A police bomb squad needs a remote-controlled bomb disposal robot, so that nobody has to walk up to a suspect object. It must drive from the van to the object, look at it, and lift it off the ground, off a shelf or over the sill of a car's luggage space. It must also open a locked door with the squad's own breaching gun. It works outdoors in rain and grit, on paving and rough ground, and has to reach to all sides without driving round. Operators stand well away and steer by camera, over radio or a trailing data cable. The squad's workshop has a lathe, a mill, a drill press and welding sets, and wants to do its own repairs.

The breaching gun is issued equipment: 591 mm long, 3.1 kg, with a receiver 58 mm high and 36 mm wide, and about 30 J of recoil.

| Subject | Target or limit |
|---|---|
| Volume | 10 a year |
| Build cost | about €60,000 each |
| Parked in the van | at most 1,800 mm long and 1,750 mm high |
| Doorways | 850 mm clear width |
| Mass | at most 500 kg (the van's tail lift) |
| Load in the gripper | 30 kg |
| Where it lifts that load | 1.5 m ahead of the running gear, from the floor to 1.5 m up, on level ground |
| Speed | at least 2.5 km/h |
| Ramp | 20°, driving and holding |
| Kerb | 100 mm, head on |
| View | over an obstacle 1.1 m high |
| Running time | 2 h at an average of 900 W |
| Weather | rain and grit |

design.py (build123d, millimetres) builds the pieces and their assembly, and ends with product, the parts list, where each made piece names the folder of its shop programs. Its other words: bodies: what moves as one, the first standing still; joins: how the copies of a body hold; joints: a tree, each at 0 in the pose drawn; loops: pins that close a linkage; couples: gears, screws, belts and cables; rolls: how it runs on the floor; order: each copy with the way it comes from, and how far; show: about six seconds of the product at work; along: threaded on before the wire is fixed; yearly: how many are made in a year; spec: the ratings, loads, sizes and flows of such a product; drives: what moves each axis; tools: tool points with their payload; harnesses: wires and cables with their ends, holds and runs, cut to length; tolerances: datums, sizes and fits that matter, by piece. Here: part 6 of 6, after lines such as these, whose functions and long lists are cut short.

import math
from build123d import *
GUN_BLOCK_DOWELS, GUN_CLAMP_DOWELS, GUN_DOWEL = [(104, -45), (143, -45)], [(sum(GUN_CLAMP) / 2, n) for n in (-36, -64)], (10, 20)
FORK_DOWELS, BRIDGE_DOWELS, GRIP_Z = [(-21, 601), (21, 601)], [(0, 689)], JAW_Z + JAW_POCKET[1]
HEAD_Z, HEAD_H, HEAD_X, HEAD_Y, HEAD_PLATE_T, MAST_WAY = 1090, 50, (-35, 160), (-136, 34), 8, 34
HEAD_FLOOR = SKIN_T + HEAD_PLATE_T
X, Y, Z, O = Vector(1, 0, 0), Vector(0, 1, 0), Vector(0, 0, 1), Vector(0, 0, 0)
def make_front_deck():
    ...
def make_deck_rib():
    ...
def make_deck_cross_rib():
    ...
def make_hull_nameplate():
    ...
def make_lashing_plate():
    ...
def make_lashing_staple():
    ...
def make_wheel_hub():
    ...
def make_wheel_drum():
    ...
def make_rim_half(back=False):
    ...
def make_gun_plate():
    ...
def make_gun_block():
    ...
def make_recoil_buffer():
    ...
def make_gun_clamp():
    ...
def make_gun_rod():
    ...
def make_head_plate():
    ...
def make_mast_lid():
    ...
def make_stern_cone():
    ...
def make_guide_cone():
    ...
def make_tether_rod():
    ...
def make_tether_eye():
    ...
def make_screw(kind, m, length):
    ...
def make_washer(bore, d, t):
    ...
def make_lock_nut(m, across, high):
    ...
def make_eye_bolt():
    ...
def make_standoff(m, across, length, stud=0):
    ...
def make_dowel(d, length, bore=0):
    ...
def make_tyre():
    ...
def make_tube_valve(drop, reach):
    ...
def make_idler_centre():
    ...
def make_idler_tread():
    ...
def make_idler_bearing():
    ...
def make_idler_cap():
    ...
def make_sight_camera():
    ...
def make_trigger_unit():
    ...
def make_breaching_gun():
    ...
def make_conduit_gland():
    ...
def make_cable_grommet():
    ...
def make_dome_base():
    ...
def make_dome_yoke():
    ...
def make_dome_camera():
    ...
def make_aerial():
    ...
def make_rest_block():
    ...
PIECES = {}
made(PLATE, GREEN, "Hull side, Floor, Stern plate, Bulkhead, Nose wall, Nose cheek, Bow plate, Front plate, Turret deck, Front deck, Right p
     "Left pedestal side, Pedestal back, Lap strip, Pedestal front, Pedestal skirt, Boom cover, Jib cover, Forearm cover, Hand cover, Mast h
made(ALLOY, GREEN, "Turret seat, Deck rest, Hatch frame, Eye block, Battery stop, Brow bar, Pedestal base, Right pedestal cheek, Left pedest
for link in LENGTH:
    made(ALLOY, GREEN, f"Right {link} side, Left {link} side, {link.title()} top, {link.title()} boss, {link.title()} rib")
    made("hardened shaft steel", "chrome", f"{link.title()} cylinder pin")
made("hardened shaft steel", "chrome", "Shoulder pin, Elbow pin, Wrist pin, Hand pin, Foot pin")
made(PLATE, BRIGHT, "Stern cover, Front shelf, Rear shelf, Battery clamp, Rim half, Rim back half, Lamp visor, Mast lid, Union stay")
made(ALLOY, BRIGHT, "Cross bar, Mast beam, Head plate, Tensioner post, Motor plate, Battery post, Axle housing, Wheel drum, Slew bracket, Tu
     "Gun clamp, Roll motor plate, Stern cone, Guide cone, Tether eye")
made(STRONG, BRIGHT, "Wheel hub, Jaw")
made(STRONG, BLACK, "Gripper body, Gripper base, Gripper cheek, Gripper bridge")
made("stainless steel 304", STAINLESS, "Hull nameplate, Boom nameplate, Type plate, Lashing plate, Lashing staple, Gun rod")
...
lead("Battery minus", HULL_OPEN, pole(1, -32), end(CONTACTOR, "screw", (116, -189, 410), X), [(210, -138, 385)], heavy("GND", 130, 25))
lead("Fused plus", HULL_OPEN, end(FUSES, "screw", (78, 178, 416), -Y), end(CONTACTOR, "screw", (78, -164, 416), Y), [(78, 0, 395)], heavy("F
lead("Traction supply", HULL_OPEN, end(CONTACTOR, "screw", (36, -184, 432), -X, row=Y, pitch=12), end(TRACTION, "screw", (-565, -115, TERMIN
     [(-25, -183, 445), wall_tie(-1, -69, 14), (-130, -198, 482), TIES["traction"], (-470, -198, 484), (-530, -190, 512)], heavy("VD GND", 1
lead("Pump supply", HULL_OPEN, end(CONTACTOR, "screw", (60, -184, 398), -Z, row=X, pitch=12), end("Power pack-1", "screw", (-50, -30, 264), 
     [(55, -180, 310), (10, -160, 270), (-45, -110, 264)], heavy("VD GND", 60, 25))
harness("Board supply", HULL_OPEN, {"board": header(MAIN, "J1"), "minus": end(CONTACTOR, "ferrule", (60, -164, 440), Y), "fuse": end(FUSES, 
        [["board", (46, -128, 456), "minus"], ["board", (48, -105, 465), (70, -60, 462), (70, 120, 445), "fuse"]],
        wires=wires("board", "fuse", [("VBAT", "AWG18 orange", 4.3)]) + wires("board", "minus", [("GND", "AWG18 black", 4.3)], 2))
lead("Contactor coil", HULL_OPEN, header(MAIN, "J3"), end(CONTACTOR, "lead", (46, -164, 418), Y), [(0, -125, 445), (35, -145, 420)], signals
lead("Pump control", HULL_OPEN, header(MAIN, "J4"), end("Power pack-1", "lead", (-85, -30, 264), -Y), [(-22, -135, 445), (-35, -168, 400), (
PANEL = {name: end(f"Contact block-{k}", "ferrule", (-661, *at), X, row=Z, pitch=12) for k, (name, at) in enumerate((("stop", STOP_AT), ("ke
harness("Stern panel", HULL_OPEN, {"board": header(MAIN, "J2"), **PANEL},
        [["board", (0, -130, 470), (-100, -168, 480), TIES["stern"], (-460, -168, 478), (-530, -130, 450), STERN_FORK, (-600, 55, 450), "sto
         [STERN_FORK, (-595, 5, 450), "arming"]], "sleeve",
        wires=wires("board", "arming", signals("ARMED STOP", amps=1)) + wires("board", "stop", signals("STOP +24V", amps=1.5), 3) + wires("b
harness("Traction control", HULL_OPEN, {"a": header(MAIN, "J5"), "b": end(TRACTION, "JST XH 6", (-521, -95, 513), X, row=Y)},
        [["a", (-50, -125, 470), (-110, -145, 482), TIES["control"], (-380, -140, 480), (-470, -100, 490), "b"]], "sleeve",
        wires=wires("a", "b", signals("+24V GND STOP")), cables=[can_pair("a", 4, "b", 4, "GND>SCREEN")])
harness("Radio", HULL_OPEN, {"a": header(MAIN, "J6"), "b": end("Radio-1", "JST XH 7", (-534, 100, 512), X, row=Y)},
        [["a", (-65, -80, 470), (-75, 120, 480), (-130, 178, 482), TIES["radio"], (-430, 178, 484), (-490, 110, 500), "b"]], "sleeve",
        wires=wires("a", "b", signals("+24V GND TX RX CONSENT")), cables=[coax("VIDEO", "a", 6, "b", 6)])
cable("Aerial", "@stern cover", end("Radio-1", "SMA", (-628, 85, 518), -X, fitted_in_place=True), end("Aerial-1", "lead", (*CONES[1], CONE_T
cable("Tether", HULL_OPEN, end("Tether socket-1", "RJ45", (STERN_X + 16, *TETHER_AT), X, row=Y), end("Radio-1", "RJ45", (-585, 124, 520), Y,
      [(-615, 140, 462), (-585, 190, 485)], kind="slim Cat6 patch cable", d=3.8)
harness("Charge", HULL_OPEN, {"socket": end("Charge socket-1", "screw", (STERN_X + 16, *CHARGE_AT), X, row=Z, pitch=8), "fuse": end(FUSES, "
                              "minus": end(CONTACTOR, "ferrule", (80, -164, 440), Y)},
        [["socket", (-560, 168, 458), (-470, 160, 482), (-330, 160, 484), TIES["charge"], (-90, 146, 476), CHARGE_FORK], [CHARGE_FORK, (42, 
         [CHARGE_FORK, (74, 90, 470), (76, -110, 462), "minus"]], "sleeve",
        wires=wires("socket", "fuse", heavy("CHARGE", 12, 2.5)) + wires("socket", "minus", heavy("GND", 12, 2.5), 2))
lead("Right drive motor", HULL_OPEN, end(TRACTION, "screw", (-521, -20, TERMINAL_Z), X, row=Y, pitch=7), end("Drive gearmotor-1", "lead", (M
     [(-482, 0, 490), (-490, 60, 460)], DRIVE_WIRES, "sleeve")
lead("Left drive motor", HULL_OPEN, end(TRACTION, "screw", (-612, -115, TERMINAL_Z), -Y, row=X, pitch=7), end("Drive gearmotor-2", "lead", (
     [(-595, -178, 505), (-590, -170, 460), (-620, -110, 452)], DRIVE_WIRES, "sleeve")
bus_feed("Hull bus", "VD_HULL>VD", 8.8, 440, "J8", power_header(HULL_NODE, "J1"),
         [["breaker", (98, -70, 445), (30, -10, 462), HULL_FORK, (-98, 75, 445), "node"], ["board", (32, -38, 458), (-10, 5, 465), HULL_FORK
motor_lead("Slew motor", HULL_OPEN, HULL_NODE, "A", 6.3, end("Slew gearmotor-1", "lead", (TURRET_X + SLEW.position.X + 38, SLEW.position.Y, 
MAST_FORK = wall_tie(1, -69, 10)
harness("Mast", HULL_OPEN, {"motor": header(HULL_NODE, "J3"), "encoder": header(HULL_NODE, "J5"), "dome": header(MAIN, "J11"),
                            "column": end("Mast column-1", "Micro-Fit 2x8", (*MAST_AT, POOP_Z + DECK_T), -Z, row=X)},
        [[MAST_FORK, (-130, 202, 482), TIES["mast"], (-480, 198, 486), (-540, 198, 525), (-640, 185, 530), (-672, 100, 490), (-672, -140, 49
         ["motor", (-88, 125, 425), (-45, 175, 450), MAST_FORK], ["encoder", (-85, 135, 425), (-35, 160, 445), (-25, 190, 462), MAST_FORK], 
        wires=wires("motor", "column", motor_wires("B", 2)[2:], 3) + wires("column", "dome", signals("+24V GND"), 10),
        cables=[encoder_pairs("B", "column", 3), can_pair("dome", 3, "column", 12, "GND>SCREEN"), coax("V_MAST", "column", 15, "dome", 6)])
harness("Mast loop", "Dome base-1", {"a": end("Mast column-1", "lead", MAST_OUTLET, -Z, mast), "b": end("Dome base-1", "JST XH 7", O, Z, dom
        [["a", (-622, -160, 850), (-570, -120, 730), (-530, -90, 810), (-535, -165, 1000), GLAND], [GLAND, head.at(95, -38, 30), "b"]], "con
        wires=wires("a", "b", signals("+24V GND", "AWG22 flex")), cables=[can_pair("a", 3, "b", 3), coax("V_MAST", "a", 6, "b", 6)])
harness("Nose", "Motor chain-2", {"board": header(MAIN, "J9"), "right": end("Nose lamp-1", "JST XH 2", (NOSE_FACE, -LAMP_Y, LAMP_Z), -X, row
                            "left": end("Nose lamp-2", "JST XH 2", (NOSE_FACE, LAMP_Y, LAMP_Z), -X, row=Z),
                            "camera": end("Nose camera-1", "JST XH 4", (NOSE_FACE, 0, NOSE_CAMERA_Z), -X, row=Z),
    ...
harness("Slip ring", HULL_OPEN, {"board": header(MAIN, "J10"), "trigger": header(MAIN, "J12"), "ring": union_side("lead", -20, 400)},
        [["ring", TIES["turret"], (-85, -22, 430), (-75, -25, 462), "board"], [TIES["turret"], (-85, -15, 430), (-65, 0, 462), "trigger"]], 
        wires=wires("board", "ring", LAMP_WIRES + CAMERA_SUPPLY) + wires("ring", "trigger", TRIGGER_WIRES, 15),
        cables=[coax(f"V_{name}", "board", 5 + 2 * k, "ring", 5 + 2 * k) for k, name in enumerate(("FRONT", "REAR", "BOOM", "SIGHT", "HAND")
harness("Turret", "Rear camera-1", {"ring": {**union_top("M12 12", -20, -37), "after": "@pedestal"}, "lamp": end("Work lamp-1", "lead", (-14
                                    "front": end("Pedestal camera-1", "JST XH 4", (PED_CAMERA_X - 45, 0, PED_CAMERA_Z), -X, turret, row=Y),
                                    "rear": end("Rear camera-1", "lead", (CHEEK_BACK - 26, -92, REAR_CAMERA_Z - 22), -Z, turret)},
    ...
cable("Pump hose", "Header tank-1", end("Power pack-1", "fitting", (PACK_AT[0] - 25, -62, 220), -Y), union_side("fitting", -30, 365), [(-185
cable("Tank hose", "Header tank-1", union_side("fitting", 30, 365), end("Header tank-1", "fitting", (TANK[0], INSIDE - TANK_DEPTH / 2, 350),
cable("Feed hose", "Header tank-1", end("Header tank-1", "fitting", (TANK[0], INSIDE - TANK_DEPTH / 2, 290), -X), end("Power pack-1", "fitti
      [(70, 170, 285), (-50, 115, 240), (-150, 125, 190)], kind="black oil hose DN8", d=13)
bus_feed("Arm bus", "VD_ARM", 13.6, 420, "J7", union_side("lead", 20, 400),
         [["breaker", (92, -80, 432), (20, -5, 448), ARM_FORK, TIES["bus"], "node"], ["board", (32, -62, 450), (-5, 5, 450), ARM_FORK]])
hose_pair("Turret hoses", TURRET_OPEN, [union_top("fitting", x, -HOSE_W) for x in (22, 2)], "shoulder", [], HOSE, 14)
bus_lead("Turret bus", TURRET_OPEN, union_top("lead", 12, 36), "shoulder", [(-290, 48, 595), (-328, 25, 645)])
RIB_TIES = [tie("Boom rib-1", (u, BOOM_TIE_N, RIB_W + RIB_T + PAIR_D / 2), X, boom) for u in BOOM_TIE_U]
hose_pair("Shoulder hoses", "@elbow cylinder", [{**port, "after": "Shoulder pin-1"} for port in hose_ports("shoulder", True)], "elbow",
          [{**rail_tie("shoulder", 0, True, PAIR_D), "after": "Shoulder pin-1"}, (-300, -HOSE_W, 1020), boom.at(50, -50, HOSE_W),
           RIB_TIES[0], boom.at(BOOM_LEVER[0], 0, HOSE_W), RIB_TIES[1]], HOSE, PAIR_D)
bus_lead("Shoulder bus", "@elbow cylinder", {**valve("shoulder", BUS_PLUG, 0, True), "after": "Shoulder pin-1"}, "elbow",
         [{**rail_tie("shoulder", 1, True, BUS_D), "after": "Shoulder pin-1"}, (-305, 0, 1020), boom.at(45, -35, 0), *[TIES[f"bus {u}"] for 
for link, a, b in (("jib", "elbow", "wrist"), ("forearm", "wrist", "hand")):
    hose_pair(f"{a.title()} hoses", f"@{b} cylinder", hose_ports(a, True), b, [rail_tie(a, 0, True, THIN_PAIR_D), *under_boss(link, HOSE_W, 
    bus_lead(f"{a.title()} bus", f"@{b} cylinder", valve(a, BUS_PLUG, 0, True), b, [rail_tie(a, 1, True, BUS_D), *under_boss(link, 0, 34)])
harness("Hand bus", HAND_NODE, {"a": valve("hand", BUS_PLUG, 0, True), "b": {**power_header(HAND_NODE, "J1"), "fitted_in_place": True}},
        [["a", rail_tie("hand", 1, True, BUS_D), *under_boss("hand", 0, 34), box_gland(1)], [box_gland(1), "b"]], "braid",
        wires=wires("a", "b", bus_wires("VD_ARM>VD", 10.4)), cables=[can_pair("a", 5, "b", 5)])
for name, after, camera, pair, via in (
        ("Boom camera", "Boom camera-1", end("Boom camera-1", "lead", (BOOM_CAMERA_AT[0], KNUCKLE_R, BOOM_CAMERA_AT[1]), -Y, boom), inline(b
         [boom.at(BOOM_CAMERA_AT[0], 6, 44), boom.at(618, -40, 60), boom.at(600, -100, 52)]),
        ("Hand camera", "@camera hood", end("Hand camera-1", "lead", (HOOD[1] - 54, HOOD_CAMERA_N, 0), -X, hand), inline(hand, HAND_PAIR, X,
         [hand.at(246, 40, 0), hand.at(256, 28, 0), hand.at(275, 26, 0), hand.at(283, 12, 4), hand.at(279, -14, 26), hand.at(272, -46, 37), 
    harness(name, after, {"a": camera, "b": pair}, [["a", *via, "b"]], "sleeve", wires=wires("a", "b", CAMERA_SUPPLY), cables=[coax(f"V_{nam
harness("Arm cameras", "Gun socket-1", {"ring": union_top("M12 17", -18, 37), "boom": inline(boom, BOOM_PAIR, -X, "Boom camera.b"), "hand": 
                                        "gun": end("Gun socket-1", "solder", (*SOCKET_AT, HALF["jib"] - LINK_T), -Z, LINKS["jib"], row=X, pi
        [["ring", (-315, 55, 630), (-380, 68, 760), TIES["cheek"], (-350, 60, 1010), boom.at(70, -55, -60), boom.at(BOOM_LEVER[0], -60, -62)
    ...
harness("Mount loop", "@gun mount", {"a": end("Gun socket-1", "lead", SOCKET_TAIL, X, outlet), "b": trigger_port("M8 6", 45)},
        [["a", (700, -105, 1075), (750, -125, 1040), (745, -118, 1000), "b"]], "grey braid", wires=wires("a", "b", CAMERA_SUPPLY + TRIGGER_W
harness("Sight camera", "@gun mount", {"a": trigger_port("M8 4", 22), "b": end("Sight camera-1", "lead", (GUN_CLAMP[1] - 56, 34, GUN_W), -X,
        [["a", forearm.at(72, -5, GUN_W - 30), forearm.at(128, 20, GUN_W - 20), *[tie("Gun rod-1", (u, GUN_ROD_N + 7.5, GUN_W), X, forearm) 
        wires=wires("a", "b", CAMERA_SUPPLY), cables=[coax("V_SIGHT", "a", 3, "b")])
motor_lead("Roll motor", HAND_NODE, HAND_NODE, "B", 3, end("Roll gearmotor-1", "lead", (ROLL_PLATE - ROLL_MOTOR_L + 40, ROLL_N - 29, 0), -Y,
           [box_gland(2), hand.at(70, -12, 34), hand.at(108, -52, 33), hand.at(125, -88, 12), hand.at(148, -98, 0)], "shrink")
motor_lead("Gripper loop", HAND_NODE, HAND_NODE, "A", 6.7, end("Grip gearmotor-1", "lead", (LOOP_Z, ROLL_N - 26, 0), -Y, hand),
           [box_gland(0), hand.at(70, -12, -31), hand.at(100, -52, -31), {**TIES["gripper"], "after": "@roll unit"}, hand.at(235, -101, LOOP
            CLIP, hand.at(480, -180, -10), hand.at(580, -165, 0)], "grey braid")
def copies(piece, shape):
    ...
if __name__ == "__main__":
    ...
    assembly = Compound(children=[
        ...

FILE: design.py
        *copies("Head plate", make_head_plate()),  # Head plate
        *copies("Head post", make_standoff(6, 10, HEAD_H - HEAD_FLOOR)),  # Head post
        *copies("Conduit gland", make_conduit_gland()),  # Conduit gland
        *copies("Dome base", make_dome_base()),  # Dome base
        *copies("Dome yoke", make_dome_yoke()),  # Dome yoke
        *copies("Dome camera", make_dome_camera()),  # Dome camera
        *copies("Mast lid", make_mast_lid()),  # Mast lid
        *copies("Stern cone", make_stern_cone()),  # Stern cone
        *copies("Guide cone", make_guide_cone()),  # Guide cone
        *copies("Eye bolt", make_eye_bolt()),  # Eye bolt
        *copies("Cable grommet", make_cable_grommet()),  # Cable grommet
        *copies("Tether rod", make_tether_rod()),  # Tether rod
        *copies("Tether eye", make_tether_eye()),  # Tether eye
        *copies("Aerial", make_aerial()),  # Aerial
        *copies("Button screw M4x10, thread lock", make_screw("Button", 4, 10)),  # Button screw M4x10, thread lock
        *copies("Front deck", make_front_deck()),  # Front deck
        *copies("Deck rib", make_deck_rib()),  # Deck rib
        *copies("Deck cross rib", make_deck_cross_rib()),  # Deck cross rib
        *copies("Hull nameplate", make_hull_nameplate()),  # Hull nameplate
        *copies("Lashing plate", make_lashing_plate()),  # Lashing plate
        *copies("Lashing staple", make_lashing_staple()),  # Lashing staple
        *copies("Idler bearing", make_idler_bearing()),  # Idler bearing
        *copies("Idler centre", make_idler_centre()),  # Idler centre
        *copies("Idler tread", make_idler_tread()),  # Idler tread
        *copies("Idler cap", make_idler_cap()),  # Idler cap
        *copies("Wheel drum", make_wheel_drum()),  # Wheel drum
        *copies("Wheel hub", make_wheel_hub()),  # Wheel hub
        *copies("Button screw M8x25, thread lock", make_screw("Button", 8, 25)),  # Button screw M8x25, thread lock
        *copies("Rim half", make_rim_half()),  # Rim half
        *copies("Rim back half", make_rim_half(back=True)),  # Rim back half
        *copies("Tyre", make_tyre()),  # Tyre
        *copies("Lock nut M5", make_lock_nut(5, 8, 6.2)),  # Lock nut M5
        *copies("Outer valve", make_tube_valve(15, 20)),  # Outer valve
        *copies("Inner valve", make_tube_valve(54, -112)),  # Inner valve
        *copies("Wheel washer", make_washer(21, 37, 3)),  # Wheel washer
        *copies("Wheel nut", make_lock_nut(20, 30, 24)),  # Wheel nut
        *copies("Gun block", make_gun_block()),  # Gun block
        *copies("Recoil buffer", make_recoil_buffer()),  # Recoil buffer
        *copies("Trigger unit", make_trigger_unit()),  # Trigger unit
        *copies("Cap screw M4x40, thread lock", make_screw("Cap", 4, 40)),  # Cap screw M4x40, thread lock
        *copies("Breaching gun", make_breaching_gun()),  # Breaching gun
        *copies("Gun rod", make_gun_rod()),  # Gun rod
        *copies("Gun clamp", make_gun_clamp()),  # Gun clamp
        *copies("Sight camera", make_sight_camera()),  # Sight camera
        *copies("Cap screw M4x16, thread lock", make_screw("Cap", 4, 16)),  # Cap screw M4x16, thread lock
        *copies("Gun plate", make_gun_plate()),  # Gun plate
        *copies("Countersunk screw M8x25, thread lock", make_screw("Countersunk", 8, 25)),  # Countersunk screw M8x25, thread lock
        *copies("Gun dowel", make_dowel(*GUN_DOWEL)),  # Gun dowel
        *copies("Rest block", make_rest_block()),  # Rest block
    ])

product = {
    "name": "Six-wheeled bomb disposal robot",
    "yearly": 10,
    "pieces": PIECES,
    "bodies": BODIES,
    "joins": JOINS,
    "joints": JOINTS,  # the ranges overlap; the controller keeps the arm off hull, mast and itself
    "loops": LOOPS,
    "couples": COUPLES,
    "drives": DRIVES,
    "rolls": {"along": [1, 0, 0], "wheels": [[wheel, *tyres] for wheel, tyres in TYRES.items()]},
    # Load chart, on level ground, from the turret's axis: 30 kg to the full 3 m ahead, 2 m astern and 1.4 m abeam; abeam 15 kg to 1.8 m, 5 kg to 2.3 m.
    # The main board weighs the load by the cylinders' pressures, and knows pose and slope from the encoders and its tilt sensor;
    # it stops every move that would raise the overturning moment beyond three quarters of what tips the robot.
    "tools": [{"on": "Gripper bridge-1", "at": grip.at(Z * GRIP_Z), "payload_kg": 30}],
    "harnesses": HARNESSES,
    "tolerances": {"together": [["Turret seat", "Slew bracket"], ["Gripper cheek", "Gripper base"], ["Gripper cheek", "Gripper bridge"],
                                ["Gun plate", "Gun block"], ["Gun plate", "Gun clamp"]]},
    "order": robot.steps,
    "show": [{"move": {"roll": 400, "mast": 300, "shoulder": 25}, "seconds": 1.2},
             {"move": {"elbow": 50, "wrist": 45, "hand": 65, "pan": 15}, "seconds": 1},
             {"move": {"jaws": 152, "turret": -20, "tilt": 15}, "seconds": 0.8},
             {"move": {"shoulder": 0, "gripper roll": 90}, "seconds": 0.8},
             {"move": {"jaws": 179}, "seconds": 0.5},
             {"move": {"shoulder": 25, "turret": 25, "roll": 0}, "seconds": 1.2}],
    "spec": {"grams": 380000, "volts": 24, "watts": 900, "run_hours": 2, "use": "vehicle, outdoor"},
}
